**Background**

Kiosks, snack bars and petrol stations sell hot dogs from the counter. Staff have little time to turn sausages, and customers buy what they can see browning. We need a countertop hot dog roller: an electric grill that turns and browns sausages by itself on heated rollers. The operator works from one side and customers stand at the other.

**Goals**

- Hold at least 16 sausages, each up to 140 mm long, 20 to 30 mm thick and 110 g.
- Turn every sausage at least three times a minute.
- Cook part of the load at up to 200 °C while the rest is held at about 70 °C.
- Reach 200 °C within 10 minutes.
- Keep customers' breath and hands off the food without hiding it.
- Leave the operator at least 200 mm of height above the rollers to reach in with tongs.
- Catch at least 1 litre of fat, and let it be emptied and washed each night without tools.
- Let a repairer change one failed heater with hand tools.

**Constraints**

- Volume: 3,000 a year.
- Size over everything that sticks out, without the cord: 650 mm wide, 410 mm deep, 450 mm high.
- Mass: 15 kg at most, so that one person can lift it.
- Supply: 230 V, 50 Hz, from a 10 A outlet to AS/NZS 3112.
- Duty: 10 hours a day, 300 days a year, among fat, salt and steam.
- Safety: AS/NZS 60335.1 and its part for commercial grilling appliances.
- Factory cost: A$320 at most, with tooling of at most A$80,000.
- Our shop cuts, folds, presses, welds, turns, mills and assembles, and tests electrical goods. Regular suppliers cover castings, extrusions, mouldings, powder-metal parts, springs, glass, rubber, plating, painting and wiring.

## Design

### What 16 sausages ask for

A sausage lies in the valley between two rollers. Both must turn the same way, or they pinch it instead of rolling it. Each valley needs 140 mm of length per sausage.

| Rollers | Sausages | Result at the brief's limits |
|---|---|---|
| 5, long | 4 × 4 = 16 | 560 mm of food + 16 mm of bushings + 130 mm of housings = 706 mm wide; limit 650 |
| 6 | 5 × 3 = 15 | one short |
| **7** | **6 × 3 = 18** | **439 mm clear length, 590 mm wide, 369 mm deep** |
| 9, short | 8 × 2 = 16 | 76 mm deeper than seven, so 445 mm; limit 410 |

I take seven rollers of 25 mm at 38.1 mm pitch. The 13.1 mm gap holds a 20 mm sausage, and 30 mm ones in neighbouring valleys stay 8 mm apart. The full load is 18 × 0.11 × 9.81 = 19 N; I design for 20 N.

### Heat inside a turning tube

A radiant element below the rollers would stand in the falling fat. Heaters that turn with the rollers need slip rings. So a fixed 8 mm, 200 W rod lies on each roller's axis and warms the tube across an air gap. Seven draw 1,400 W; with the motor that is 1,414 / 230 = 6.1 A.

The four front and three rear rollers form two zones, each with a 50 to 220 °C thermostat. Its bulb rides on the floor of a roller's bore. A separate 240 °C cut-out senses the next roller, so one dead heater can't blind both.

A tube weighs 0.28 kg. Heating it by 180 K takes 0.28 × 500 × 180 = 25 kJ, or 126 s at 200 W before losses and the rod's own heat.

Each rod has its own flange and one screw at the drive end, so it pulls out alone.

### Seven rollers, one direction, one motor

| Drive | Verdict |
|---|---|
| Gears | an idler between each pair: 13 gears in the row |
| A chain from roller to roller | six chains and double sprockets |
| **One chain over all the tops** | **eight sprockets, one chain, one guide** |

Cost decides for the single chain, an ISO 606 04C loop of 106 links. The roller pitch is six links. All sprockets have 16 teeth, so the rollers turn at the motor's 5 rpm, and a 30 mm sausage at 5 × 25 / 30 = 4.2 rpm.

The motor is 75 mm long and a housing only 65 mm wide, so it sits under the deck with its shaft through the wall. There the chain wraps its sprocket by 121°. Slots let it slide down to take up slack.

The middle sprockets have no wrap. A hard strip 0.4 mm above the chain keeps it down. Teeth reach 17.85 − 16.27 = 1.6 mm past the pitch circle, so 1.2 mm stays engaged with the chain against the strip, and 0.5 mm if the roller also drops by its 0.65 mm play. Bushing wear eats into that 0.5 mm, so the duty test must measure it.

I allow 500 N·mm for the drag of all rollers; the motor gives 3,000. If a roller jams, the chain pulls 3,000 / 16.27 = 184 N.

### Bearings beside food at 220 °C

Ball bearings need grease that survives heat and washing, fourteen times over. PTFE bushings run dry and serve to about 260 °C. Their 25.5 mm bore leaves 0.5 mm on the tube, and their holes leave 0.8 mm for swelling.

Overheated PTFE gives off harmful fumes. A 300 °C cut-out would open 40 K above the bushings' limit, so it opens at 240 °C and the dials end at 220 °C.

At worst, a jam pulls the last roller with 2 × 184 × sin 81° = 363 N. On the 0.8 mm wall alone the bushing would see 363 / (30.2 × 0.7) = 17 MPa. A 1.5 mm bearing plate behind it brings that to 5.6 MPa. Hot PTFE still creeps under this, and the motor can push for hours, so the drive needs a slipping clutch, set by a jam test at 220 °C.

Each roller is located at its sprocket, with 0.6 mm of float. It grows 470 × 17×10⁻⁶ × 200 = 1.6 mm towards the other end, which has 13 mm of room.

### Glass that leaves room for tongs

A flat pane from the rear foot to the top of the opening would stand only 72 mm above the rollers at the last row. A pane bent to R370 gives 113 mm, which is worth the dearer glass. It lies on two side panes in moulded brackets, and a crossbar ties the top. Loose, glass on glass, the guard could shift or break at a knock, so silicone beds the panes on each other and the side panes in their brackets.

The low rear wall keeps the last roller in sight, but alone it would leave 50 mm open below the pane, enough for a customer's fingers. A strip of 4 mm toughened glass, 446 × 62 mm, closes this to 3.5 mm. Silicone bonds its lowest 13 mm to the front of the wall, above the tray's lip, as the tray may go in either way round.

### Fat and washing

The tray slides on a sealed deck against the rear wall. Its raised lip is the handle; it reaches under the first roller and slopes back into the pan. A hand there would touch hot steel, so the handle must stand out in front of the roller.

### Materials and processes at 3,000 a year

The tooling limit keeps the body on laser and press brake. Hard tools go only where shape or number needs them. The body is drawn in ferritic 430 because it costs less than 304; a salt-spray test must show that it withstands the duty, or the body goes to 304.

| Pieces | Material | Process and what it asks |
|---|---|---|
| Housings, deck, rear wall, caps, crossbar | 430, 0.8 mm | laser, fold; inside radius 0.8 mm |
| Bottom cover | 430, 0.5 mm | laser, fold |
| End covers | 430, 0.8 mm | one die for each hand forms flanges and louvres; shallow hoods |
| Bearing plates, heater supports | 430, 1.5 mm | laser; supports folded |
| Chain guide | 301 spring steel, 0.8 mm | laser; flat |
| Tray | 304, 0.5 mm | laser, hem, fold, weld corners, passivate |
| Rollers | 304 tube, 25 × 1 mm | saw, bore one end, polish |
| Sprockets | sintered stainless | press, sinter; fits, necks and cross holes machined |
| Bushings, thrust rings | PTFE | turned, since it can't be injection moulded; keyways milled |
| Brackets, knobs | PA6-GF30 | moulded; draft, even walls |
| Knob caps | aluminium 5052 | blanked, anodised |
| Terminal links; sensor shoes | brass; phosphor bronze | blanked, nickel plated; shoes curled |
| Overlay | polycarbonate film | laser cut and engraved |
| Edge trim | silicone | profile cut to length |

Bought: glass, chain, gearmotor, heaters, controls, cord, feet and fasteners.

### Order of assembly

1. Press in the nuts; fit controls to the deck and inlet parts to the rear wall.
2. Fit bearing plates and bushings to the housings; join these to deck and wall; seal the seams.
3. Fit the motor, then the rollers from the drive side, each with its sprocket pressed in and staked.
4. Fit and tension the chain; add thrust rings, supports, heaters and sensors; wire up.
5. Slide in the covers; fit caps, bottom, feet, knobs and tray.
6. Fit brackets, bond the glass strip to the rear wall, bed the panes in silicone and fit the crossbar. Let the silicone cure, then test.

### Check against the brief

| Target | Verdict |
|---|---|
| 16 sausages | met: 18 |
| 3 turns a minute | met: 4.2 for the thickest |
| 200 °C and 70 °C together | two zones, dials 50 to 220 °C; surface temperatures to be tested |
| 10 minutes to 200 °C | to be tested |
| Guard | met as drawn: no gap on the customers' side is wider than 5 mm; the strip's bond is still to be tested |
| 200 mm for tongs | missed: 225 mm under the crossbar, but the glass falls to 113 mm over the last row; the pane must rise more steeply behind that row, which asks for new side panes and brackets |
| 1 litre, no tools | met: about 1.7 litres to the brim |
| Heater change | met: rear caps, covers, terminal nuts, a link and one flange screw come off |
| 650 × 410 × 450 mm | met: 590 × 369 × 405 mm over louvres, knobs, gland and crossbar |
| 15 kg | not shown yet: 12.8 kg planned, about 13.8 kg by adding up the pieces; some weights are estimates, so the first grill must be weighed |
| 10 A outlet | met: 6.1 A |
| Duty | to be tested; the tubes slide 236 m a day in their bushings |
| Safety standard | to be tested |
| Cost | not costed; served by one chain, 430 sheet and few hard tools; the piece (limit A$320) and the tooling (limit A$80,000) must be priced before release |

**Weak spots, open until changed or tested**

- Only its bond holds the glass strip, 20 mm behind the last roller. A test has to push on it hot.
- The lip is 354 mm wide at its edge, so drips from the ends of the first roller land on the deck. The tray has 4.5 mm a side and no guide. The lip must span the 439 mm between the bushings, and the deck needs guides that centre the tray.
- More roller float would take the sprockets out of the chain's line, so the tolerances that make up the 0.6 mm must be added up.
- Hot, the guide grows more than its support, bows and rubs on the chain. One of its holes must become a slot, under a shouldered screw that lets it slide.
- Each cut-out senses one roller, and others in its zone may run hotter, so bushings need inspection after a thermostat fault. The cut-out resets itself and would hide such a fault, so a hand-reset one must replace it. It may also trip at full dial, only 20 K below it, if food lies only on the thermostat's roller. Tests have to confirm both settings and show that no bushing passes 260 °C.

**Open points**

- The model that follows doesn't have the steeper pane. For 200 mm over the last row, the glass must stand 163 mm above its foot within 47 mm of depth. An arc that starts upright at the present foot would need R302 and reach 494 mm, over the limit of 450 mm. So bend, side panes, brackets and crossbar have to be worked out together.
- Nor does the model have the tray handle in front of the first roller. Its lip ends 7.5 mm behind the roller's front, so a hand there would still touch hot steel.
- These hold up the release: the pane, which is owed to the brief, and the handle and the tests of the cut-outs, dials and strip, which keep people from harm. So do the other changes, tests and sums still open above.

design.py (build123d, millimetres) builds the pieces and their assembly, and ends with product, the parts list, where each made piece names the folder of its shop programs. Part 1 of 2:

FILE: design.py
from functools import cache
from math import acos, cos, degrees, hypot, radians, sin, sqrt, tan

from build123d import *


# Heights count from the underside of the housings and depths from their front.
# Inside a housing, x counts outward from the food side of its wall.
WIDTH, DEPTH = 585, 345
HOUSING_W, HOUSING_H = 65, 170
NOSE_D, NOSE_H = 30, 39
TOP_LIP, FRONT_LIP, CAP_LIP = 14, 6, 12
SHEET, THIN, PLATE = 0.8, 0.5, 1.5
FLANGE, FLANGE_HOLE, SEAM = 16, 9, 0.2
NUT_HOLE, CLEAR, WIDE, SMALL_CLEAR = 5.4, 4.5, 5, 3.4  # for M4 clinch nuts, M4, M4 across bends, and M3
NUT_H, WASHER_T = 3.2, 0.8  # M4
RIVET_D, RIVET_HEAD, RIVET_L = 6, 0.8, 9  # M4 blind rivet nut
FOOT_D, FOOT_H, FOOT_WEB, FOOT_IN = 30, 14, 5, 52
BEND = 2 * SHEET
WALL_X = WIDTH / 2 - HOUSING_W
COVER_X = HOUSING_W - SHEET
KNEE_Z, EAVE_Z = HOUSING_H - NOSE_H, HOUSING_H - 2 * BEND
STRUT_W, STRUT_Y = 16, (75, 215)
COVER_FRONT = 10  # the cover's front flange passes outside the heaters' terminals as it slides in
LOUVRE_L, LOUVRE_H, LOUVRE_OUT, LOUVRE_SLIT = 52, 9, 3.2, 1
LOUVRE_ROWS, LOUVRE_Z, ROW_PITCH, COLUMN_PITCH = 5, 51, 12.3, 75
LOUVRES = [(DEPTH / 2 + COLUMN_PITCH * column, LOUVRE_Z + ROW_PITCH * row) for column in (-1, 0, 1) for row in range(LOUVRE_ROWS)]

# Deck, rear wall and tray
DECK_H, SKIRT_H, PANEL_SLOPE = 75, 8, 15
BACK_Y, BACK_H = 331, 124
TRAY_W, TRAY_D, TRAY_H, PAN_H = 446, 270, 29, 17
TRAY_LIP, TRAY_LIP_W, LIP_SLOPE = 38, 354, 4
PAN_W, PAN_D = TRAY_W - 6 * THIN, TRAY_D - TRAY_LIP - 3 * THIN
PANEL_RUN = (DECK_H - SKIRT_H) * tan(radians(PANEL_SLOPE))
DECK_Y = THIN + PANEL_RUN

# Controls
OVERLAY_H, OVERLAY_T = 66.5, 0.5
SWITCH_X, SWITCH_HOLE, ROCKER_TILT = -97, (22, 30), 13  # standard 22 x 30 rocker cut-out
KNOB_X, KNOB_SET = (-13, 95), (247, 268)
LAMP_X, LAMP_HOLE = [x - 46 for x in KNOB_X], 12
DIAL_SWEEP, DIAL_R, TICKS, TICK_FROM, TICK_TO, TICK_W, TICK_DEEP = 270, 28, 51, 19.5, 23, 0.3, 0.3
KNOB_D, KNOB_H, GRIP_D, KNOB_WALL, KNOB_LIFT, KNOB_RIBS = 38, 16, 25, 2, 2.7, 36
KNOB_CAP_D, KNOB_CAP_T = 21, 0.5
CLIP_T, CLIP_L, CLIP_GRIP = 0.4, 8, 0.2
SPINDLE_D, SPINDLE_FLAT, SPINDLE_L, THERMOSTAT_HOLES = 6, 4.6, 16, 28  # standard thermostat face: 6 mm D spindle, 2 x M4

# Rollers and drive
ROLLERS, FRONT_ROLLERS, ROLLER_D, ROLLER_PITCH, ROLLER_FIRST, ROLLER_Z = 7, 4, 25, 38.1, 66, 124
ROLLER_L, ROLLER_WALL, ROLLER_SEAT, ROLLER_CHAMFER = 470, 1, 23.3, 0.3
STAKE_Z, STAKE_R, STAKE_DEEP, STAKE_HOLE = 3, 2, 0.8, 4
END_PLAY = 0.2  # at each thrust face of a sprocket; a hot roller grows 2 mm toward its free end
BUSH_D, BUSH_NOSE_D, BUSH_H, BUSH_RIM = 37, 28.5, 8, 2
BUSH_BORE, BUSH_SEAT, BUSH_GROOVE, BUSH_BARB, BUSH_LAND, BUSH_TIP_D, BUSH_L = 25.5, 29, 2.5, 0.8, 0.8, 28.6, 6
BUSH_STEP_D, BUSH_STEP_L, KEYWAY, KEY_W, KEY_H = 30.2, 0.7, 3, 2.5, 1.6
BUSH_ROOM = 0.8  # in the holes of wall and bearing plate, for the PTFE to swell by 200 K
WALL_HOLE, BUSH_HOLE = BUSH_STEP_D + BUSH_ROOM, BUSH_SEAT + BUSH_ROOM
CHAIN_PITCH, CHAIN_BUSH, CHAIN_INSIDE, CHAIN_H, CHAIN_PLATE = 6.35, 3.3, 3.18, 5.8, 0.8  # ISO 606 04C
FRONT_RUN, REAR_RUN = 13 * CHAIN_PITCH, 41 * CHAIN_PITCH  # these wrap the drive sprocket by 121 degrees
TEETH, TOOTH_TIP_D, TOOTH_W, TOOTH_SEAT_R, TOOTH_EASE, TOOTH_EASE_L, SPROCKET_X = 16, 35.7, 2.8, 1.77, 0.6, 2, 12  # the tips of neighbouring rollers stay apart in all their play
HUB_D, HUB_L, HUB_LEAD, HUB_BORE = ROLLER_SEAT + 0.06, 7, 1, 16
NECK_D, NECK_L, COLLAR_D, RING_D, RING_BORE = 24.8, 3.5, 21, 24.5, 21.3  # clear of the chain's plates and pins
SHAFT_D, SHAFT_FLAT, SHAFT_PLAY, DRIVE_HUB_D, DRIVE_L, SET_SCREW_AT, SET_SCREW_L = 8, 7, 0.15, 18, 17, 11, 6
MOTOR_DROP, MOTOR_POSTS, MOTOR_SPACER, TAKE_UP, LET_OFF = 10, (48, 38), 8, 8, 2
ROLLER_Y = [ROLLER_FIRST + ROLLER_PITCH * i for i in range(ROLLERS)]
BANK = ROLLER_Y[-1] - ROLLER_Y[0]
BANK_Y = ROLLER_FIRST + BANK / 2
PITCH_R = CHAIN_PITCH / 2 / sin(radians(180 / TEETH))
CHAIN_LINKS = TEETH + round((BANK + FRONT_RUN + REAR_RUN) / CHAIN_PITCH)
CHAIN_X = SPROCKET_X + TOOTH_W / 2
DRIVE_Y = BANK_Y - (REAR_RUN**2 - FRONT_RUN**2) / (2 * BANK)
DRIVE_Z = ROLLER_Z - sqrt(FRONT_RUN**2 - (ROLLER_FIRST - DRIVE_Y) ** 2)
BOSS_L = SPROCKET_X - BUSH_L - END_PLAY

# Heaters and wiring
SUPPORT_X, SUPPORT_L, SUPPORT_LEG, SUPPORT_LOW, SUPPORT_KNEE = 22, 280, 18, 79, 95
GUIDE_GAP, GUIDE_W, ADJUST = 0.4, 12, 2
HEATER_D, HEATER_HOLE, LUG_REACH, SHEATH_X, LINK_X, STUD_X = 8, 8.6, ROLLER_PITCH / 2, 33, 42, 48
LINK_W, TAB_W, TAB_T, TAB_L = 9, 6.3, 0.8, 8  # 6.3 x 0.8 push-on tabs
PROBE_D, PROBE_L, PROBE_IN, PROBE_GRIP, PROBE_SCREW, PROBE_SLOT = 3, 90, 50, 0.1, (LUG_REACH, -18.5), (19, -6.5)
SHOE_T, SHOE_DROP, SHOE_FOOT, SHOE_BEND, WING_X, WING_R, WING_SWEEP, CURL_X, CURL_SWEEP = 0.4, 11.2, 11, 1.2, -0.7, 10, 50, 2.2, 270
WIRES_AT, CAPILLARIES_AT, GROMMET_HOLE = (ROLLER_Y[4] + LUG_REACH, 25), (ROLLER_Y[2] + LUG_REACH, 48), 14  # between the rollers, clear of drips
GLAND_X, FUSE_X, BLOCK_X, EARTH_X, INLET_Z = -90, -170, -130, -55, 32
MOTOR_L, SWITCH_L, LAMP_L, THERMOSTAT_L, CUT_OUT_L, FUSE_L, BLOCK_L = 75, 20, 24, 32, 30, 28, 14  # bodies behind their mounting faces
PLUG_D, PLUG_L, PLUG_Y, BLOCK_H, LUG_L = 36, 24, 415, 20, 14
SUPPORT_FOOT, SUPPORT_OUT = SHEET + 2 * PLATE, SUPPORT_X + PLATE
GUIDE_Z = ROLLER_Z + PITCH_R + CHAIN_H / 2 + GUIDE_GAP
ROOF_Z = GUIDE_Z + SHEET + PLATE
RING_L = SUPPORT_X - END_PLAY - SPROCKET_X - TOOTH_W
COLLAR_L = TOOTH_W + 4
CURL_R = (PROBE_D - PROBE_GRIP) / 2
PROBE_AT = (CURL_X, SHOE_T + CURL_R - SHOE_DROP)
ZONES = [ROLLER_Y[:FRONT_ROLLERS], ROLLER_Y[FRONT_ROLLERS:]]
# The roller of each phial: the thermostats', then the cut-outs' in the next one, so that one dead heater can't blind both
PROBES = [ROLLER_Y[i] for i in (1, 5, 2, 4)]

# Guard
PANE_X, SIDE_T, CURVED_T = 17, 5, 4
PANE_PLAY, RIB_PLAY, PANE_LONG, PANE_SHORT = 0.5, 0.2, 1.5, 1  # room for the scatter of the glass
GUARD_R, GUARD_FOOT_Y, GUARD_LEAN = 370, 323, 25
BRACKET_T, BRACKET_L, BRACKET_DROP, BRACKET_SCREW = 4, 42, 12, 6.5
POST_W, POST_H, BACKREST_H, RIB_H = 14, 41, 36, 12
DRAFT, SLOT_RIB_H = 0.6, 27
BAR_H, BAR_D = 30, 29
HEM, TRIM_WALL, TRIM_BACK, TRIM_W = 6, 1.5, 3.2, 12
STRIP_Z, STRIP_H = 110, 62  # from above the lip of a tray put in the other way round to just below the curved pane
PANE_Y, PANE_Z = NOSE_D + BRACKET_T, HOUSING_H + BRACKET_T
GUARD_CENTRE = Vector(0, GUARD_FOOT_Y - GUARD_R * cos(radians(GUARD_LEAN)), PANE_Z - GUARD_R * sin(radians(GUARD_LEAN)))
GUARD_TOP = degrees(acos((PANE_Y - GUARD_CENTRE.Y) / GUARD_R))
BRACKET_Y = (NOSE_D, GUARD_FOOT_Y - 31)
BAR_X = WALL_X + PANE_X + SIDE_T / 2 + WASHER_T + SHEET
BAR_Y = PANE_Y - TRIM_BACK - SHEET
BAR_SCREW = (48, 369)

# Frames
BODY = Pos(0, 0, FOOT_H)
PANEL = Pos(0, THIN + PANEL_RUN / 2, (SKIRT_H + DECK_H) / 2) * Rot(X=90 - PANEL_SLOPE)
PANE_EDGE = Pos(GUARD_CENTRE) * Rot(X=GUARD_TOP - 90) * Pos(Z=GUARD_R)
FLIP = Rot(X=180)
BASE = (Align.CENTER, Align.CENTER, Align.MIN)
HANG = (Align.CENTER, Align.CENTER, Align.MAX)

# Screw places
PANEL_SCREW = tuple((PANEL * Pos(0, -7, -FLANGE_HOLE)).position)[1:]
DECK_SCREWS = [PANEL_SCREW, *((y, DECK_H - FLANGE_HOLE) for y in (55, 215, BACK_Y - FLANGE))]
BACK_SCREWS = [(BACK_Y - FLANGE_HOLE, z) for z in (12, 46)]
SEAM_SCREWS = [(x, DECK_H - FLANGE_HOLE) for x in (-200, 0, 200)]
SKIRT_SCREWS = [(x, THIN + FLANGE_HOLE) for x in (-75, 75)]
SUPPORT_STUDS = [(i * BANK / 2, SUPPORT_KNEE - FLANGE_HOLE) for i in (-1, 0, 1)]
GUIDE_SCREWS = [(CHAIN_X, side * (SUPPORT_L / 2 - 8)) for side in (-1, 1)]
MOTOR_SCREWS = [(DRIVE_Y + i * MOTOR_POSTS[0] / 2, DRIVE_Z - MOTOR_DROP + k * MOTOR_POSTS[1] / 2) for i in (-1, 1) for k in (-1, 1)]
BRACKET_SCREWS = [(y + BRACKET_L / 2, HOUSING_H - BRACKET_SCREW) for y in BRACKET_Y]
BOTTOM_SCREWS = [(FLANGE_HOLE, y) for y in (30, BACK_Y - 30)]
COVER_SCREWS = [(COVER_X - FLANGE_HOLE, y) for y in (25, DEPTH / 2)]
FEET = [(HOUSING_W / 2, y) for y in (FOOT_IN, DEPTH - FOOT_IN)]
CAP_SCREW_X, CAP_SCREW_Z = (FLANGE_HOLE, COVER_X - FLANGE_HOLE), (25, HOUSING_H - 25)


def folded(plane, corners, start, end, t=SHEET):
    """Sheet on the left of the line through corners, bent to an inside radius t, from start to end along the third axis."""
    along = Axis((0, 0, 0), tuple(map(abs, plane.z_dir)))
    with BuildPart() as strip:
        with BuildSketch(Plane(along.direction * start, plane.x_dir, plane.z_dir)):
            with BuildLine():
                Polyline(corners)
                offset(amount=t, side=Side.LEFT, kind=Kind.INTERSECTION)
            make_face()
        extrude(amount=end - start, dir=along.direction)
        for corner in corners[1:-1]:
            pair = strip.edges().filter_by(along).sort_by_distance(plane.from_local_coords(corner))[:2]
            outside, inside = pair.sort_by(Edge.is_interior)
            fillet(inside, t)
            fillet(strip.edges().sort_by_distance(outside.center())[0], 2 * t)
    return strip.part


def hem(plane, length, t):
    """An open hem. The sheet runs along the plane's x, on the left of it, to the fold at its origin, and comes back on the left."""
    with BuildPart() as fold:
        with BuildSketch(plane), Locations((-HEM, 2 * t)):
            SlotOverall(2 * HEM, 4 * t)
            SlotOverall(2 * (HEM - t), 2 * t, mode=Mode.SUBTRACT)
            Rectangle(2 * HEM, 2 * HEM, align=(Align.MAX, Align.CENTER), mode=Mode.SUBTRACT)
        extrude(amount=length / 2, both=True)
    return fold.part


@cache
def housing():
    """Wall, front, top with its sloping nose, floor and rear flange, folded from one blank. The edges of wall and cover back the nose."""
    back = DEPTH - SHEET
    nose = Plane((0, 0, KNEE_Z), (1, 0, 0), (0, -NOSE_H, NOSE_D))
    nose_l = hypot(NOSE_D, NOSE_H)
    top_from = NOSE_D + BEND * NOSE_H / (nose_l + NOSE_D)
    with BuildPart() as box:
        with BuildSketch(Plane.YZ):
            Polygon((BEND, BEND), (back - BEND, BEND), (back - BEND, HOUSING_H - BEND), (NOSE_D, HOUSING_H - BEND), (BEND, KNEE_Z), align=None)
        extrude(amount=SHEET)
        add(folded(Plane.XY, [(0, FLANGE), (0, 0), (HOUSING_W, 0), (HOUSING_W, FRONT_LIP)], BEND, KNEE_Z - 2 * SEAM))
        add(folded(Plane.XZ, [(HOUSING_W, HOUSING_H - TOP_LIP), (HOUSING_W, HOUSING_H), (0, HOUSING_H), (0, KNEE_Z)], top_from, back - BEND))
        add(folded(Plane.YZ, [(2 * NOSE_D, HOUSING_H), (NOSE_D, HOUSING_H), (NOSE_D / 2, HOUSING_H - NOSE_H / 2)], BEND, HOUSING_W - BEND))
        with BuildSketch(nose), Locations((0, SEAM * 2)):
            Rectangle(HOUSING_W, nose_l - 3, align=Align.MIN)
        extrude(amount=-SHEET)
        add(folded(Plane.XZ, [(0, FLANGE), (0, 0), (COVER_X - SHEET, 0)], BEND, back - BEND))
        add(folded(Plane.XY, [(FLANGE, back), (0, back), (0, back - FLANGE)], BEND, HOUSING_H - TOP_LIP - SHEET))
        with BuildSketch(Plane.YZ.offset(COVER_X)):
            Polygon((top_from, HOUSING_H - BEND), (NOSE_D - (TOP_LIP - BEND) * NOSE_D / NOSE_H, HOUSING_H - TOP_LIP), (top_from, HOUSING_H - TOP_LIP), align=None)
        extrude(amount=SHEET)
        with BuildSketch(Plane.YZ.offset(COVER_X)):
            Polygon((back - BEND, HOUSING_H - BEND), (back - TOP_LIP, HOUSING_H - TOP_LIP), (back, HOUSING_H - TOP_LIP), align=None)
        extrude(amount=SHEET, mode=Mode.SUBTRACT)
        add(folded(Plane.XZ, [(HOUSING_W, EAVE_Z), (HOUSING_W, HOUSING_H), (0, HOUSING_H), (0, EAVE_Z)], back - TOP_LIP, DEPTH))  # eave over the rear cap
        with BuildSketch(Plane.YZ):
            with Locations([(y, ROLLER_Z) for y in ROLLER_Y]):
                Circle(WALL_HOLE / 2)
            with Locations(BRACKET_SCREWS):
                Circle(RIVET_D / 2)
            with Locations(DECK_SCREWS + BACK_SCREWS):
                Circle(WIDE / 2)
            with Locations(WIRES_AT):
                Circle(GROMMET_HOLE / 2)
        with BuildSketch():
            with Locations(BOTTOM_SCREWS + FEET):
                Circle(NUT_HOLE / 2)
            with Locations(COVER_SCREWS):
                Circle(WIDE / 2)
        with BuildSketch(Plane.XZ.offset(-back)), Locations([(CAP_SCREW_X[0], z) for z in CAP_SCREW_Z]):
            Circle(NUT_HOLE / 2)
        extrude(amount=SHEET, mode=Mode.SUBTRACT)
    return box.part


def make_left_housing():
    with BuildPart() as box:
        add(housing())
        with BuildSketch(Plane.YZ), Locations(CAPILLARIES_AT):
            Circle(GROMMET_HOLE / 2)
        extrude(amount=SHEET, mode=Mode.SUBTRACT)
    return mirror(box.part, Plane.YZ)


def make_right_housing():
    with BuildPart() as box:
        add(housing())
        with BuildSketch(Plane.YZ), Locations((0, (LET_OFF - TAKE_UP) / 2)):  # the motor slides down these slots to tension the chain
            with Locations(MOTOR_SCREWS):
                SlotCenterToCenter(TAKE_UP + LET_OFF, CLEAR, rotation=90)
            with Locations((DRIVE_Y, DRIVE_Z)):
                SlotCenterToCenter(TAKE_UP + LET_OFF, SHAFT_D + 4, rotation=90)
        extrude(amount=SHEET, mode=Mode.SUBTRACT)
    return box.part


def louvre_hood(inset=0):
    """The swell of one louvre above its lower edge; with an inset, the room inside it."""
    radius = (LOUVRE_H**2 + LOUVRE_OUT**2) / (2 * LOUVRE_OUT)
    axis = Axis((LOUVRE_OUT - radius, 0, 0), (0, -1, 0))
    with BuildPart() as hood:
        with BuildSketch():
            with Locations(axis.position):
                SlotCenterToCenter(LOUVRE_L - 2 * LOUVRE_H, 2 * (radius - inset), rotation=90)
            split(bisect_by=Plane.YZ.offset(-BEND))
        revolve(axis=axis, revolution_arc=80)
        split(bisect_by=Plane.YZ.offset(-inset))
    return hood.part


def cover_panel():
    """Slides in from the back, behind the lips of the housing, and is screwed at the bottom and rear. Two struts of its top flange butt on the wall."""
    front, back, top = SHEET + SEAM, DEPTH - SHEET, HOUSING_H - SHEET - SEAM
    with BuildPart() as panel:
        add(folded(Plane.XZ, [(COVER_X, top - BEND - SEAM), (COVER_X, top), (COVER_X - FLANGE, top)], NOSE_D + BEND, back - FLANGE - SHEET))
        with BuildSketch(Plane.XY.offset(top)), Locations([(HOUSING_W / 2 - SEAM, y) for y in STRUT_Y]):
            RectangleRounded(HOUSING_W - 2 * BEND, STRUT_W, 4)
        extrude(amount=-SHEET)
        with BuildSketch(Plane.YZ.offset(COVER_X)):
            Polygon((front + BEND, SHEET + BEND), (back - BEND, SHEET + BEND), (back - BEND, top - BEND), (NOSE_D - SHEET, top - BEND), (front + BEND, KNEE_Z + BEND), align=None)
            with Locations([(y, z - LOUVRE_SLIT / 2) for y, z in LOUVRES]):
                Rectangle(LOUVRE_L + LOUVRE_SLIT, LOUVRE_SLIT, mode=Mode.SUBTRACT)
        extrude(amount=-SHEET)
        add(folded(Plane.XZ, [(COVER_X - FLANGE, SHEET), (COVER_X, SHEET), (COVER_X, FLANGE)], front + BEND, back - FLANGE))
        add(folded(Plane.XY, [(COVER_X, back - FLANGE), (COVER_X, back), (COVER_X - FLANGE, back)], FLANGE, top - BEND))
        add(folded(Plane.XY, [(COVER_X - COVER_FRONT, front), (COVER_X, front), (COVER_X, FLANGE)], 2 * BEND, KNEE_Z - SHEET))
    return panel.part


@cache
def make_right_cover():
    with BuildPart() as cover:
        add(cover_panel())
        with Locations([(COVER_X, y, z) for y, z in LOUVRES]):
            add(louvre_hood())
            add(louvre_hood(SHEET), mode=Mode.SUBTRACT)
        with BuildSketch(), Locations(COVER_SCREWS):
            Circle(NUT_HOLE / 2)
        with BuildSketch(Plane.XZ.offset(-DEPTH)), Locations([(CAP_SCREW_X[1], z) for z in CAP_SCREW_Z]):
            Circle(NUT_HOLE / 2)
        extrude(amount=BEND, mode=Mode.SUBTRACT)
    return cover.part


def make_left_cover():
    return mirror(make_right_cover(), Plane.YZ)


def make_rear_cap():
    """A channel over the back of a housing and its cover, under the eave and mitred to the top lip."""
    half = (HOUSING_W + SHEET + SEAM) / 2
    with BuildPart() as cap:
        add(folded(Plane.XY, [(half, -CAP_LIP), (half, 0), (-half, 0), (-half, -CAP_LIP)], 0, EAVE_Z - SEAM))
        Box(COVER_X - 2 * BEND, SHEET, HOUSING_H - SHEET - SEAM, align=(Align.CENTER, Align.MAX, Align.MIN))
        with BuildSketch(Plane.YZ):
            Polygon((-BEND, HOUSING_H), (-CAP_LIP, HOUSING_H), (-CAP_LIP, HOUSING_H - CAP_LIP + 2 * SEAM), (-BEND, HOUSING_H - BEND + 2 * SEAM), align=None)
        with BuildSketch(Plane.XZ), Locations([(x - COVER_X / 2, z) for x in CAP_SCREW_X for z in CAP_SCREW_Z]):
            Circle(WIDE / 2)
        extrude(amount=half, both=True, mode=Mode.SUBTRACT)
    return cap.part

@cache
def make_deck():
    half = WALL_X - BEND
    flange = [(WALL_X, -FLANGE), (WALL_X, 0), (-WALL_X, 0), (-WALL_X, -FLANGE)]
    section = [(BACK_Y, DECK_H - FLANGE), (BACK_Y, DECK_H), (DECK_Y, DECK_H), (THIN, SKIRT_H), (THIN, 0),
               (THIN + FLANGE, 0)]  # the last flange braces the control face on the bottom cover
    with BuildPart() as deck:
        add(folded(Plane.YZ, section, -half, half))
        with BuildSketch(), Locations(SKIRT_SCREWS):
            Circle(NUT_HOLE / 2)
        with BuildSketch(Plane.XZ.offset(-BACK_Y)), Locations(SEAM_SCREWS):
            Circle(NUT_HOLE / 2)
        extrude(amount=SHEET, mode=Mode.SUBTRACT)
        add(Pos(Z=DECK_H) * folded(Plane.XZ, flange, DECK_Y + BEND, BACK_Y - BEND))
        add(PANEL * folded(Plane.XZ, flange, -16, 2))
        with BuildSketch(Plane.YZ), Locations(DECK_SCREWS):
            Circle(NUT_HOLE / 2)
        extrude(amount=WALL_X, both=True, mode=Mode.SUBTRACT)
        with BuildSketch(PANEL):
            add(control_holes(CLEAR))
        extrude(amount=-SHEET, mode=Mode.SUBTRACT)
    return deck.part

def make_sealant():  # a bead in the seams of the deck with its three walls keeps fat and water from the wiring
    with BuildPart() as bead:
        with Locations((0, DECK_Y, DECK_H - SHEET)):
            Box(2 * WALL_X, BACK_Y - DECK_Y, BEND, align=(Align.CENTER, Align.MIN, Align.MIN))
        with BuildSketch(Plane.XY.offset(DECK_H + SHEET)):
            Rectangle(2 * (WALL_X - SHEET), 2 * (BACK_Y - SHEET))
        extrude(amount=-BEND, taper=45, mode=Mode.SUBTRACT)
        add(make_deck(), mode=Mode.SUBTRACT)
    return bead.part


def control_holes(screw_hole, wider=0):
    with BuildSketch() as holes:
        with Locations((SWITCH_X, 0)):
            Rectangle(SWITCH_HOLE[0] + wider, SWITCH_HOLE[1] + wider)
        with Locations([(x, 0) for x in LAMP_X]):
            Circle((LAMP_HOLE + wider) / 2)
        with Locations([(x, 0) for x in KNOB_X]):
            Circle(SPINDLE_D / 2 + 1)
            with GridLocations(THERMOSTAT_HOLES, 0, 2, 1):
                Circle(screw_hole / 2)
    return holes.sketch


def dial_ticks():
    """Angle and outer radius of each tick, clockwise from the bottom; the two end ticks close the dial's rim."""
    return [(-90 - DIAL_SWEEP * i / (TICKS - 1), DIAL_R if i in (0, TICKS - 1) else TICK_TO + (i % 10 == 0)) for i in range(TICKS)]


def make_overlay():
    with BuildSketch() as dial:
        with BuildLine():
            CenterArc((0, 0), DIAL_R, -90, -DIAL_SWEEP)
        trace(line_width=TICK_W)
        for angle, reach in dial_ticks():
            with PolarLocations((TICK_FROM + reach) / 2, 1, angle):
                Rectangle(reach - TICK_FROM, TICK_W)
    with BuildPart() as overlay:
        with BuildSketch():
            RectangleRounded(2 * (WALL_X - SEAM), OVERLAY_H, 0.5)
            add(control_holes(9, wider=1), mode=Mode.SUBTRACT)
        extrude(amount=OVERLAY_T)
        with BuildSketch(Plane.XY.offset(OVERLAY_T)), Locations([(x, 0) for x in KNOB_X]):
            add(dial.sketch)
        extrude(amount=-TICK_DEEP, mode=Mode.SUBTRACT)
    return overlay.part


def make_rear_wall():  # closes the body, stops the tray either way round, and catches what rolls off the last roller
    with BuildPart() as wall:
        add(folded(Plane.YZ, [(SHEET, SHEET), (SHEET, BACK_H), (8, BACK_H)], BEND - WALL_X, WALL_X - BEND))
        add(folded(Plane.XY, [(WALL_X, -FLANGE), (WALL_X, SHEET), (-WALL_X, SHEET), (-WALL_X, -FLANGE)], SHEET, DECK_H - FLANGE - 1))
        with BuildSketch(Plane.YZ), Locations([(y - BACK_Y, z) for y, z in BACK_SCREWS]):
            Circle(NUT_HOLE / 2)
        with BuildSketch(Plane.XZ):
            for x, d in ((GLAND_X, 16.5), (BLOCK_X, SMALL_CLEAR), (EARTH_X, CLEAR), *((x, 10.5) for x in KNOB_X)):
                with Locations((x, INLET_Z)):
                    Circle(d / 2)
            with Locations((FUSE_X, INLET_Z)):
                add(flatted(12.5, 11.5))
            with Locations(SEAM_SCREWS):
                Circle(WIDE / 2)
        extrude(amount=WALL_X, both=True, mode=Mode.SUBTRACT)
    return wall.part


def make_bottom_cover():
    """Its front lip is the bright strip under the control face."""
    back, half = BACK_Y + 2 * SHEET + THIN, WALL_X - 0.5
    with BuildPart() as bottom:
        add(folded(Plane.YZ, [(0, SKIRT_H), (0, -THIN), (FLANGE, -THIN)], -half, half, THIN))
        add(folded(Plane.YZ, [(BACK_Y - FLANGE, -THIN), (back, -THIN), (back, SKIRT_H)], BEND - half, half - BEND, THIN))
        with BuildSketch(), Locations((0, BACK_Y / 2)):
            RectangleRounded(2 * (WALL_X + FLANGE), BACK_Y - 24, 3)
        extrude(amount=-THIN)
        with BuildSketch():
            with Locations([(side * (WALL_X + x), y) for side in (-1, 1) for x, y in BOTTOM_SCREWS] + SKIRT_SCREWS):
                Circle(WIDE / 2)
            with Locations((WALL_X - 60, DRIVE_Y)), GridLocations(10, 0, 8, 1):  # air for the motor
                SlotOverall(50, 3, rotation=90)
        extrude(amount=-THIN, mode=Mode.SUBTRACT)
    return bottom.part


def make_drip_tray():  # the weld beads that close its corners are not drawn
    """A folded pan, hemmed all round and welded at the corners. The lip is its handle, reaches under the first roller and drains into the pan."""
    w, d, bend = PAN_W / 2, PAN_D / 2, 2 * THIN
    root = w - (TRAY_H - PAN_H)
    edge = Vector(0, -d - TRAY_LIP, TRAY_H + TRAY_LIP * tan(radians(LIP_SLOPE)))
    lip = Plane(edge, edge - Vector(0, -d, TRAY_H), (1, 0, 0))
    with BuildPart() as tray:
        add(folded(Plane.YZ, [(edge.Y, edge.Z), (-d, TRAY_H), (-d, bend)], -root, root, THIN))
        with BuildSketch():
            Polygon((root, -d - bend), (root, 0), (-root, 0), (-root, -d - bend), (-TRAY_LIP_W / 2, edge.Y + 2 * bend), (TRAY_LIP_W / 2, edge.Y + 2 * bend), align=None)
        extrude(amount=2 * TRAY_H, mode=Mode.INTERSECT)
        add(hem(lip.shift_origin(edge - lip.y_dir * THIN), TRAY_LIP_W, THIN))
        with BuildSketch(Plane.XZ.offset(d)), Locations((0, PAN_H - bend)):
            Trapezoid(PAN_W, TRAY_H - PAN_H, 45, align=(Align.CENTER, Align.MIN))
        extrude(amount=-THIN)
        add(folded(Plane.YZ, [(-d, HEM), (-d, 0), (d, 0), (d, HEM)], bend - w, w - bend, THIN))
        add(folded(Plane.XZ, [(-w, HEM), (-w, 0), (w, 0), (w, HEM)], bend - d, d - bend, THIN))
        with BuildSketch(Plane.XY.offset(bend)):
            with GridLocations(0, PAN_D - THIN, 1, 2):
                Rectangle(PAN_W, THIN)
            with GridLocations(PAN_W - THIN, 0, 2, 1):
                Rectangle(THIN, PAN_D - 2 * (THIN + SEAM))
        extrude(amount=PAN_H - 2 * bend)
        for turn, reach, length in ((0, d, PAN_W), (90, w, PAN_D), (-90, w, PAN_D)):
            add(Rot(Z=turn) * hem(Plane((0, reach - THIN, PAN_H), (0, 0, 1), (-1, 0, 0)), length - 2 * bend, THIN))
    return tray.part


def make_roller(staked=True):
    """The driven end is at the origin."""
    with BuildPart() as tube:
        Cylinder(ROLLER_D / 2, ROLLER_L, align=HANG)
        chamfer(tube.edges().filter_by(GeomType.CIRCLE), ROLLER_CHAMFER)
        CounterBoreHole(ROLLER_D / 2 - ROLLER_WALL, ROLLER_SEAT / 2, HUB_L + 1)  # bored seat for the sprocket
        chamfer(tube.faces().sort_by(Axis.Z)[-1].inner_wires()[0].edges(), ROLLER_CHAMFER)
        if staked:  # once the sprocket is pressed in, two ball punches dent the wall into the cross hole of its hub
            with Locations((0, 0, -STAKE_Z)), PolarLocations(ROLLER_D / 2 + STAKE_R - STAKE_DEEP, 2, 90):
                Sphere(STAKE_R + (ROLLER_D - ROLLER_SEAT) / 2)
                Sphere(STAKE_R, mode=Mode.SUBTRACT)
            Cylinder(ROLLER_D / 2, ROLLER_L, align=HANG, mode=Mode.INTERSECT)
    return tube.part


def make_bushing():
    """Goes in from the food side: its barb clears the wall's hole and snaps behind the bearing plate. Its stepped neck bears on both sheets."""
    bore, step, seat, barb = BUSH_BORE / 2, BUSH_STEP_D / 2, BUSH_SEAT / 2, BUSH_SEAT / 2 + BUSH_BARB
    with BuildPart() as bushing:
        with BuildSketch(Plane.XZ):
            Polygon((bore, -BUSH_H), (BUSH_NOSE_D / 2, -BUSH_H), (BUSH_D / 2, -BUSH_RIM), (BUSH_D / 2, 0), (step, 0), (step, BUSH_STEP_L), (seat, BUSH_STEP_L),
                    (seat, BUSH_GROOVE), (barb, BUSH_GROOVE), (barb, BUSH_GROOVE + BUSH_LAND), (BUSH_TIP_D / 2, BUSH_L), (bore, BUSH_L), align=None)
        revolve()
        with Locations((BUSH_SEAT / 2, 0, SEAM)):  # keyway
            Box(BUSH_L, KEYWAY, BUSH_L, align=BASE, mode=Mode.SUBTRACT)
    return bushing.part


def make_bearing_plate():  # spot welded behind the wall: it widens the bushings' seats, keys them, and carries the heater support on three studs
    with BuildPart() as plate:
        with BuildSketch():
            with Locations((0, ROLLER_Z)):
                SlotCenterToCenter(BANK, BUSH_HOLE + 8)
            with Locations([(y, SUPPORT_LOW) for y, _ in SUPPORT_STUDS]):
                Rectangle(SUPPORT_LEG, ROLLER_Z - SUPPORT_LOW, align=(Align.CENTER, Align.MIN))
            with Locations([(y - BANK_Y, ROLLER_Z) for y in ROLLER_Y]):
                Circle(BUSH_HOLE / 2, mode=Mode.SUBTRACT)
                with Locations((0, BUSH_HOLE / 2)):
                    Rectangle(KEY_W, 2 * KEY_H)
            with Locations(SUPPORT_STUDS):
                Circle(2, mode=Mode.SUBTRACT)
        extrude(amount=PLATE)
    return plate.part


@cache
def sprocket_teeth():
    """Teeth for ISO 606 04C chain, with a seating angle of 120 degrees."""
    with BuildSketch() as gap:
        with Locations((-2 * TOOTH_SEAT_R, 0)):
            RegularPolygon(CHAIN_PITCH, 3, rotation=180, align=(Align.MIN, Align.CENTER))
        fillet(gap.vertices().sort_by(Axis.X)[0], TOOTH_SEAT_R)
    with BuildSketch() as teeth:
        Circle(TOOTH_TIP_D / 2)
        with PolarLocations(PITCH_R, TEETH):
            add(gap.sketch, mode=Mode.SUBTRACT)
    return teeth.sketch


@cache
def sprocket_wheel():
    """The teeth are eased on both sides, to find the chain anywhere in the end play."""
    tip = TOOTH_TIP_D / 2
    with BuildPart() as wheel:
        with BuildSketch(Plane.XZ):
            Polygon((0, 0), (tip - TOOTH_EASE_L, 0), (tip, TOOTH_EASE), (tip, TOOTH_W - TOOTH_EASE), (tip - TOOTH_EASE_L, TOOTH_W), (0, TOOTH_W), align=None)
        revolve()
        extrude(sprocket_teeth(), TOOTH_W, mode=Mode.INTERSECT)
    return wheel.part


def make_roller_sprocket():  # pressed into the tube; its boss bears on the end of the bushing, and its collar carries the thrust ring
    with BuildPart() as sprocket:
        with Locations((0, 0, -BOSS_L)):
            Cylinder(HUB_D / 2, HUB_L, align=HANG)
            chamfer(sprocket.edges().sort_by(Axis.Z)[0], ROLLER_CHAMFER, HUB_LEAD, reference=sprocket.faces().sort_by(Axis.Z)[0])
            with Locations((0, 0, -STAKE_Z)):
                Cylinder(STAKE_HOLE / 2, ROLLER_D, rotation=(90, 0, 0), mode=Mode.SUBTRACT)
            Cylinder(BUSH_TIP_D / 2, BOSS_L - NECK_L, align=BASE)
        Cylinder(NECK_D / 2, NECK_L, align=HANG)
        add(sprocket_wheel())
        Cylinder(COLLAR_D / 2, COLLAR_L, align=BASE)
        Hole(HUB_BORE / 2)
    return sprocket.part


def make_thrust_ring():  # between a roller's sprocket and the heater support
    with BuildPart() as ring:
        Cylinder(RING_D / 2, RING_L, align=BASE)
        Hole(RING_BORE / 2)
    return ring.part


def make_drive_sprocket(tapped=True):  # its flat carries the torque, and the set screw holds it in line
    with BuildPart() as sprocket:
        add(sprocket_wheel())
        Cylinder(DRIVE_HUB_D / 2, DRIVE_L, align=BASE)
        extrude(flatted(SHAFT_D + SHAFT_PLAY, SHAFT_FLAT + SHAFT_PLAY), DRIVE_L, mode=Mode.SUBTRACT)
        if tapped:
            with BuildSketch(Plane.YZ), Locations((0, SET_SCREW_AT)):
                Circle(2)
            extrude(amount=DRIVE_HUB_D, mode=Mode.SUBTRACT)
    return sprocket.part


def make_heater_support():  # a channel on three legs, whose slots set the gap over the chain; its roof backs the chain guide
    section = [(SUPPORT_FOOT, SUPPORT_LOW), (SUPPORT_FOOT, SUPPORT_KNEE), (SUPPORT_OUT, SUPPORT_KNEE), (SUPPORT_OUT, ROOF_Z), (CHAIN_X - GUIDE_W / 2, ROOF_Z)]
    with BuildPart() as support:
        add(folded(Plane.XZ, section, -SUPPORT_L / 2, SUPPORT_L / 2, PLATE))
        with BuildSketch(Plane.YZ):
            with GridLocations(BANK / 2, 0, 4, 1):
                Rectangle(BANK / 2 - SUPPORT_LEG, 2 * (SUPPORT_KNEE + 4))
            with Locations(SUPPORT_STUDS):
                SlotCenterToCenter(ADJUST, CLEAR, rotation=90)
            with Locations((0, ROLLER_Z)), GridLocations(ROLLER_PITCH, 0, ROLLERS, 1):
                Circle(HEATER_HOLE / 2)
                with Locations((LUG_REACH, 0)):
                    Circle(NUT_HOLE / 2)
            with Locations([(BANK_Y - y, ROLLER_Z) for y in PROBES]):
                with Locations((0, PROBE_SLOT[1])):
                    RectangleRounded(PROBE_SLOT[0], ROLLER_D, 1, align=(Align.CENTER, Align.MAX))
                with Locations(PROBE_SCREW):
                    Circle(NUT_HOLE / 2)
        with BuildSketch(Plane.XY.offset(GUIDE_Z)), Locations(GUIDE_SCREWS):
            Circle(NUT_HOLE / 2)
        extrude(amount=SUPPORT_OUT, mode=Mode.SUBTRACT)
    return support.part


def make_chain_guide():  # a hard wear strip that keeps the greased top run in mesh, and ends where the chain has turned away
    with BuildPart() as guide:
        with BuildSketch(), Locations((CHAIN_X, 0)):
            RectangleRounded(GUIDE_W, SUPPORT_L, 2)
        extrude(amount=SHEET)
        with Locations(GUIDE_SCREWS):
            Hole(CLEAR / 2)
    return guide.part


def shoe_foot():
    with BuildSketch() as foot:
        with Locations((WING_X, PROBE_SCREW[1])):
            Rectangle(LUG_REACH + SHOE_FOOT / 2, SHOE_FOOT, align=(Align.MIN, Align.CENTER))
        with Locations(PROBE_SCREW):
            Circle(CLEAR / 2, mode=Mode.SUBTRACT)
    return foot.sketch


def make_probe_shoe():
    """Curled round a phial, it rides on the floor of a roller's bore and takes the tube's temperature; its bright plating turns the heater's glow away.
    A limp tail tethers it to the heater support. The roller's axis is z."""
    with BuildPart() as shoe:
        with BuildSketch(Plane.YZ.offset(WING_X)) as tail:
            Polygon((-SHOE_DROP, -PROBE_IN - PROBE_L), (SHOE_T - SHOE_DROP, -PROBE_IN - PROBE_L), (SHOE_T - SHOE_DROP, SHOE_T),
                    (PROBE_SCREW[1], SHOE_T), (PROBE_SCREW[1], 0), (-SHOE_DROP, 0), align=None)
            fillet(tail.vertices().sort_by_distance((-SHOE_DROP, 0))[0], SHOE_BEND)
            fillet(tail.vertices().sort_by_distance((0, 0))[0], SHOE_BEND + SHOE_T)
        extrude(amount=CURL_X - WING_X)
        extrude(shoe_foot(), SHOE_T)
        for x, radius, sweep, way in ((WING_X, WING_R, WING_SWEEP, -1), (CURL_X, CURL_R, CURL_SWEEP, 1)):
            with BuildSketch(Plane.YZ.offset(x)), Locations((-SHOE_DROP, -PROBE_IN)):
                Rectangle(SHOE_T, PROBE_L, align=(Align.MIN, Align.MAX))
            revolve(axis=Axis((x, SHOE_T + radius - SHOE_DROP, 0), (0, 0, way)), revolution_arc=sweep)
    return shoe.part


def link(heaters):  # joins the heaters of one zone, with a push-on tab for the wire
    span = ROLLER_PITCH * (heaters - 1)
    with BuildPart() as strip:
        with BuildSketch() as blank:
            with Locations((span / 2, 0)):
                Rectangle(span + 11, LINK_W)
                Rectangle(TAB_W, LINK_W / 2 + TAB_L, align=(Align.CENTER, Align.MAX))
            fillet(blank.vertices(), 1)
            with Locations((span / 2, 0)), GridLocations(ROLLER_PITCH, 0, heaters, 1):
                Circle(SMALL_CLEAR / 2, mode=Mode.SUBTRACT)
        extrude(amount=TAB_T)
    return strip.part


def make_front_link():
    return link(FRONT_ROLLERS)


def make_back_link():
    return link(ROLLERS - FRONT_ROLLERS)


def flatted(d, across):
    """Section of a shaft with one flat, toward +x."""
    with BuildSketch() as section:
        Circle(d / 2)
        with Locations((across, 0)):
            Rectangle(d, d, mode=Mode.SUBTRACT)
    return section.sketch


def make_knob():
    """The pointer lies toward +x."""
    skirt, grip, roof, pocket = KNOB_D / 2, GRIP_D / 2, KNOB_H - KNOB_CAP_T - KNOB_WALL, SPINDLE_L - KNOB_LIFT
    with BuildPart() as knob:
        with BuildSketch(Plane.XZ) as section:
            Polygon((0, 0), (5.2, 0), (5.4, roof), (grip - KNOB_WALL - 0.3, roof), (grip - KNOB_WALL, 3.5), (skirt - KNOB_WALL, 0), (skirt, 0),
                    (skirt, 2), (grip, 5), (grip - 0.4, KNOB_H), (0, KNOB_H), align=None)
            fillet(section.vertices().filter_by_position(Axis.Y, roof, roof), 1)
        revolve()
        with Locations((0, 0, 4)), PolarLocations(grip - 0.3, KNOB_RIBS, 180 / KNOB_RIBS):
            Cone(0.9, 0.6, KNOB_H - 4.5, align=BASE)
        with BuildSketch(Plane.XY.offset(2)):
            Polygon((grip + 1, -2), (skirt - 0.5, -0.3), (skirt - 0.5, 0.3), (grip + 1, 2), align=None)
        extrude(amount=2.8)
        with Locations((0, 0, KNOB_H)):
            Cylinder(KNOB_CAP_D / 2 + 0.1, KNOB_CAP_T, align=HANG, mode=Mode.SUBTRACT)
        extrude(flatted(SPINDLE_D + 2 * CLIP_T, SPINDLE_FLAT + 2 * CLIP_T), pocket, mode=Mode.SUBTRACT)  # for the spring clip
        Cone(SPINDLE_D / 2 + CLIP_T + 0.3, SPINDLE_D / 2 + CLIP_T + 0.1, pocket - CLIP_L, align=BASE, mode=Mode.SUBTRACT)  # lead-in
    return knob.part


def make_knob_cap():
    with BuildPart() as cap:
        Cylinder(KNOB_CAP_D / 2, KNOB_CAP_T, align=BASE)
    return cap.part


def bracket_foot():
    """A plate on the housing's top, with a tab down its wall that the screw draws onto the head of a rivet nut."""
    with BuildPart() as foot:
        with BuildSketch(), Locations((-BRACKET_T, 0)):
            Rectangle(BRACKET_T - RIVET_HEAD, BRACKET_L, align=Align.MIN)
        extrude(amount=-BRACKET_DROP, taper=DRAFT)
        with BuildSketch(Plane.YZ) as tab:
            with Locations((BRACKET_L / 2, -BRACKET_DROP / 2)):
                Trapezoid(BRACKET_L, BRACKET_DROP, 89 - GUARD_LEAN, rotation=180)  # sides sloped to leave the mould
            fillet(tab.vertices().group_by(Axis.Y)[0], 14)
            with Locations((BRACKET_L / 2, -BRACKET_SCREW)):
                Circle(WIDE / 2, mode=Mode.SUBTRACT)
        extrude(amount=-BRACKET_T, mode=Mode.INTERSECT)
        with BuildSketch(), Locations((-BRACKET_T, 0)):
            Rectangle(BRACKET_T + PANE_X + POST_W / 2, BRACKET_L, align=Align.MIN)
        extrude(amount=BRACKET_T, taper=DRAFT)
        fillet(foot.edges().filter_by(Axis.Y).filter_by(Edge.is_interior), 1)
    return foot.part

def make_right_front_bracket():
    with BuildPart() as bracket:
        with BuildSketch(), Locations((PANE_X, BRACKET_L / 2)):
            Rectangle(POST_W, BRACKET_L)
        extrude(amount=POST_H, taper=DRAFT)
        with BuildSketch(Plane.XY.offset(BRACKET_T)), Locations((PANE_X, BRACKET_T - PANE_LONG + BRACKET_L / 2)):
            Rectangle(SIDE_T + PANE_PLAY, BRACKET_L)
        extrude(amount=POST_H, taper=-DRAFT, mode=Mode.SUBTRACT)
        with Locations((PANE_X, BRACKET_T + 3)), GridLocations(SIDE_T + RIB_PLAY + 2, 0, 2, 1):  # two ribs without draft hold the pane upright
            Cylinder(1, SLOT_RIB_H, align=BASE)
            with Locations((0, 0, SLOT_RIB_H)):
                Cone(1, 0.3, 2, align=BASE)
        with BuildSketch(Plane.YZ):
            Polygon((BRACKET_L - 1, BRACKET_T), (BRACKET_L, BRACKET_T), (BRACKET_L, POST_H), (BRACKET_T + 1, POST_H), align=None)
        extrude(amount=HOUSING_W, mode=Mode.SUBTRACT)
        add(bracket_foot())
    return bracket.part


def make_left_front_bracket():
    return mirror(make_right_front_bracket(), Plane.YZ)

def make_right_rear_bracket():
    """A cheek and a leaning backrest outside the two panes, and a low angled rib inside them."""
    outer, slot, foot_y = PANE_X + POST_W / 2, (SIDE_T + PANE_PLAY) / 2, GUARD_FOOT_Y - BRACKET_Y[1]
    lean = Plane(Pos(0, foot_y, BRACKET_T) * Rot(X=GUARD_LEAN))
    rest_y, sunk = CURVED_T + PANE_PLAY, 8
    with BuildPart() as backrest:
        with BuildSketch(lean.offset(-sunk)), Locations((-BRACKET_T, rest_y)):
            Rectangle(outer + BRACKET_T - 1, BRACKET_T, align=Align.MIN)
        extrude(amount=BACKREST_H + sunk, taper=DRAFT)
        behind = Plane(backrest.faces().sort_by(Axis(lean.origin, lean.y_dir))[-1])
        with BuildSketch(lean.location * Rot(X=90)):
            with BuildLine():
                Polyline((PANE_X, BACKREST_H), (outer, BACKREST_H), (outer, -sunk), (-3.5, -sunk), (-3.5, 0), (0, BACKREST_H - 11))
                TangentArc((PANE_X, BACKREST_H), (0, BACKREST_H - 11), tangent=(-1, 0))
            make_face()
        extrude(amount=BRACKET_L, both=True, mode=Mode.INTERSECT)
    with BuildPart() as rib:
        with BuildSketch(lean.offset(-1)):
            Polygon((0, -0.5), (0, -3.5), (PANE_X - slot - 3, -3.5), (PANE_X - slot - 3, -27), (PANE_X - slot, -27), (PANE_X - slot, -0.5), align=None)
        extrude(amount=BACKREST_H, taper=DRAFT)
        split(bisect_by=Plane.XY.offset(RIB_H + BRACKET_T), keep=Keep.BOTTOM)
        split(bisect_by=Plane((0, 4, BRACKET_T), z_dir=(0, 2, -1)))
        split(bisect_by=Plane((0.5, 0, BRACKET_T), z_dir=(4, 0, -1)))
    with BuildPart() as bracket:
        with BuildSketch(), Locations((PANE_X + slot, 0)):
            Rectangle(outer - PANE_X - slot, BRACKET_L, align=Align.MIN)
        extrude(amount=POST_H, taper=DRAFT)
        split(bisect_by=Plane((0, 1, BRACKET_T), z_dir=(0, 9, -5)))
        split(bisect_by=lean.offset(BACKREST_H), keep=Keep.BOTTOM)
        add([backrest.part, rib.part])
        split(bisect_by=Plane.XY.offset(1))
        add(bracket_foot())
        split(bisect_by=behind, keep=Keep.BOTTOM)
    return bracket.part


def make_left_rear_bracket():
    return mirror(make_right_rear_bracket(), Plane.YZ)


def make_crossbar():
    """Its top lies on the edge trim of the curved pane; its ends are screwed through the side panes."""
    over_trim = Plane(PANE_EDGE).offset(CURVED_T + TRIM_WALL + SHEET)
    lid = over_trim.shift_origin(Axis((0, BAR_Y, 0), (0, 0, 1)))
    top, back = lid.origin.Z, lid.from_local_coords((0, BAR_D))
    low = top - BAR_H + BEND
    with BuildPart() as bar:
        add(folded(Plane.XY, [(-BAR_X, back.Y), (-BAR_X, BAR_Y), (BAR_X, BAR_Y), (BAR_X, back.Y)], low, top - BEND - 2 * SEAM))
        split(bisect_by=lid.offset(-SHEET - SEAM), keep=Keep.BOTTOM)
        fillet(bar.edges().filter_by(Axis.X).group_by(Axis.Y)[-1].group_by(Axis.Z)[0], 3)
        add(folded(Plane.YZ, [(back.Y, back.Z), (BAR_Y, top), (BAR_Y, low)], BEND - BAR_X, BAR_X - BEND))
        add(hem(Plane((0, BAR_Y, low - BEND), (0, 0, -1), (1, 0, 0)), 2 * (BAR_X - BEND), SHEET))  # on the edge that arms pass under
        with BuildSketch(lid), Locations((0, BAR_D)):
            Rectangle(2 * BAR_X, BAR_D - BEND - SHEET, align=(Align.CENTER, Align.MAX))
        extrude(amount=-SHEET)
        with BuildSketch(Plane.YZ), Locations(BAR_SCREW):
            Circle(WIDE / 2)
        extrude(amount=BAR_X, both=True, mode=Mode.SUBTRACT)
    return bar.part


def make_edge_trim():  # a silicone cushion, not a seal: it keeps the curved pane off the crossbar
    with BuildPart() as trim:
        with BuildSketch(Plane.YZ):
            with Locations((-TRIM_BACK, -TRIM_WALL)):
                Rectangle(TRIM_W, CURVED_T + 2 * TRIM_WALL, align=Align.MIN)
            Rectangle(TRIM_W, CURVED_T, align=Align.MIN, mode=Mode.SUBTRACT)
        extrude(amount=WALL_X + PANE_X - SIDE_T / 2 - SEAM, both=True)
    return trim.part


# Bought parts


def make_side_pane():
    with BuildPart() as pane:
        with BuildSketch(Plane.YZ):
            with Locations((GUARD_CENTRE.Y, GUARD_CENTRE.Z)):
                Circle(GUARD_R)
            with Locations((PANE_Y, PANE_Z)):
                Rectangle(DEPTH, DEPTH, align=Align.MIN, mode=Mode.INTERSECT)
            with Locations(BAR_SCREW):
                Circle(3, mode=Mode.SUBTRACT)
                # A hole this near a corner is sawn open to the edge, or the pane would crack in the quench
                Rectangle(BAR_D, 2, align=(Align.MAX, Align.CENTER), mode=Mode.SUBTRACT)
        extrude(amount=SIDE_T / 2, both=True)
    return pane.part


def make_curved_pane():
    with BuildPart() as pane:
        with BuildSketch(Rot(X=GUARD_LEAN)), Locations((0, GUARD_R + CURVED_T / 2)):
            Rectangle(2 * (WALL_X + PANE_X - PANE_SHORT) + SIDE_T, CURVED_T)
        revolve(axis=Axis.X, revolution_arc=GUARD_TOP - GUARD_LEAN)
    return pane.part


def make_glass_strip():  # closes the gap between the rear wall and the curved pane, and passes between the rear brackets
    with BuildPart() as strip:
        Box(2 * (WALL_X - BRACKET_T - PANE_PLAY), CURVED_T, STRIP_H, align=(Align.CENTER, Align.MAX, Align.MIN))
    return strip.part


def chain_link(outer):
    with BuildPart() as plates:
        with BuildSketch(Plane.XY.offset(CHAIN_INSIDE / 2 + CHAIN_PLATE * outer)):
            SlotCenterToCenter(CHAIN_PITCH, CHAIN_H - CHAIN_PLATE * outer)
        extrude(amount=CHAIN_PLATE)
        mirror(about=Plane.XY)
        if not outer:
            with GridLocations(CHAIN_PITCH, 0, 2, 1):
                Cylinder(CHAIN_BUSH / 2, CHAIN_INSIDE)
    return plates.part


def make_chain():  # drawn taut, with the motor 2 mm below the top of its slots
    with BuildSketch() as loop:
        Polygon((-BANK / 2, 0), (DRIVE_Y - BANK_Y, DRIVE_Z - ROLLER_Z), (BANK / 2, 0), align=None)
        offset(amount=PITCH_R)
    path = loop.wire()
    start = path.param_at_point((0, PITCH_R))
    pins = [path @ ((start + i / CHAIN_LINKS) % 1) for i in range(CHAIN_LINKS + 1)]
    links = [Plane((a + b) / 2, b - a, (0, 0, 1)) for a, b in zip(pins, pins[1:])]
    with BuildPart() as chain:
        for outer in (0, 1):
            with Locations(links[outer::2]):
                add(chain_link(outer))
    return chain.part


def tabs(places):
    """Adds push-on tabs whose tips lie at places."""
    with Locations(places):
        Box(TAB_T, TAB_W, TAB_L, align=BASE)


MOTOR_TABS = [(x, -MOTOR_DROP, -MOTOR_L - TAB_L) for x in (-10, 10)]
SWITCH_TABS = [(x, y, -SWITCH_L - TAB_L) for x in (-5, 5) for y in (-8, 8)]
LAMP_TABS = [(x, 0, -LAMP_L - TAB_L) for x in (-3.5, 3.5)]
THERMOSTAT_TABS = [(x, 8, -THERMOSTAT_L - TAB_L) for x in (-12, 12)]
CUT_OUT_TABS = [(x, -8, -CUT_OUT_L - TAB_L) for x in (12, -12)]
FUSE_TABS = [(x, 0, -FUSE_L - TAB_L) for x in (-3.4, 3.4)]


def make_gearmotor():
    with BuildPart() as motor:
        with Locations((0, -MOTOR_DROP, -MOTOR_SPACER)):
            Box(60, 48, 22, align=HANG)
            fillet(motor.edges().filter_by(Axis.Z), 6)
            Cylinder(23, MOTOR_L - MOTOR_SPACER, align=HANG)
            with GridLocations(*MOTOR_POSTS, 2, 2):
                Cylinder(4, MOTOR_SPACER, align=BASE)
                Cylinder(2, 2 * MOTOR_SPACER, mode=Mode.SUBTRACT)
        Cylinder(SHAFT_D / 2 + 0.03, 26, align=HANG, mode=Mode.SUBTRACT)
        tabs(MOTOR_TABS)
    return motor.part


def make_motor_shaft():
    with BuildPart() as shaft:
        Cylinder(SHAFT_D / 2, 25.9, align=HANG)
        extrude(flatted(SHAFT_D, SHAFT_FLAT), SPROCKET_X + DRIVE_L - 2)
    return shaft.part


def make_heater():  # heated between the walls only; screwed by its flange at the drive end, where it pulls out, and free to grow 5 mm at the other
    with BuildPart() as heater:
        Cylinder(HEATER_D / 2, 2 * (WALL_X + SHEATH_X))
        chamfer(heater.edges().filter_by(GeomType.CIRCLE), 0.7)
        Cylinder(3.2, 2 * (WALL_X + LINK_X))
        Cylinder(1.5, 2 * (WALL_X + STUD_X))
        with Locations(Pos(), FLIP), Locations((0, 0, WALL_X + LINK_X)):  # the terminal's own back nut and washer, on its ceramic bead
            Cylinder(3.5, 3, align=HANG)
        with BuildSketch(Plane.XY.offset(WALL_X + SUPPORT_OUT)):
            SlotCenterPoint((LUG_REACH / 2, 0), (LUG_REACH, 0), 13)
            with Locations((LUG_REACH, 0)):
                Circle(CLEAR / 2, mode=Mode.SUBTRACT)
        extrude(amount=SHEET)
    return heater.part


def make_thermostat():
    with BuildPart() as body:
        Box(40, 34, THERMOSTAT_L, align=HANG)
        Cylinder(SPINDLE_D / 2 + 0.03, 15, align=HANG, mode=Mode.SUBTRACT)
        with GridLocations(THERMOSTAT_HOLES, 0, 2, 1):
            Cylinder(2, 8, align=HANG, mode=Mode.SUBTRACT)
        tabs(THERMOSTAT_TABS)
    return body.part


def make_thermostat_spindle():
    with BuildPart() as spindle:
        Cylinder(SPINDLE_D / 2, 14.9, align=HANG)
        extrude(flatted(SPINDLE_D, SPINDLE_FLAT), SPINDLE_L + SHEET)
    return spindle.part


def make_sensing_probe():  # the phial of a thermostat or cut-out
    with BuildPart() as probe:
        Cylinder(PROBE_D / 2, PROBE_L, align=HANG)
    return probe.part


def make_cut_out():  # held in the rear wall by an M10x1 bush
    with BuildPart() as body:
        Box(36, 32, CUT_OUT_L, align=HANG)
        Cylinder(5, 9, align=BASE)
        tabs(CUT_OUT_TABS)
    return body.part


def make_switch():
    w, h = SWITCH_HOLE
    with BuildPart() as switch:
        Box(w + 3, h + 3, 2.5, align=BASE)
        chamfer(switch.edges().group_by(Axis.Z)[-1], 1)
        Box(w - 0.2, h - 0.2, SWITCH_L, align=HANG)
        with BuildSketch(Plane.YZ), Locations((0, -OVERLAY_T - SHEET - 3)):  # snap catches
            Trapezoid(h + 1, 6, 84, rotation=180)
        extrude(amount=5, both=True)
        Box(18.4, 26, 16, mode=Mode.SUBTRACT)
        tabs(SWITCH_TABS)
    return switch.part


def make_rocker():
    with BuildPart() as rocker:
        with BuildSketch(Plane.YZ):
            Circle(12.8)
            with Locations((0, 44.5)):
                Circle(39, mode=Mode.SUBTRACT)
            with Locations((0, -13)):
                Rectangle(30, 20, mode=Mode.SUBTRACT)
        extrude(amount=9.1, both=True)
    return rocker.part
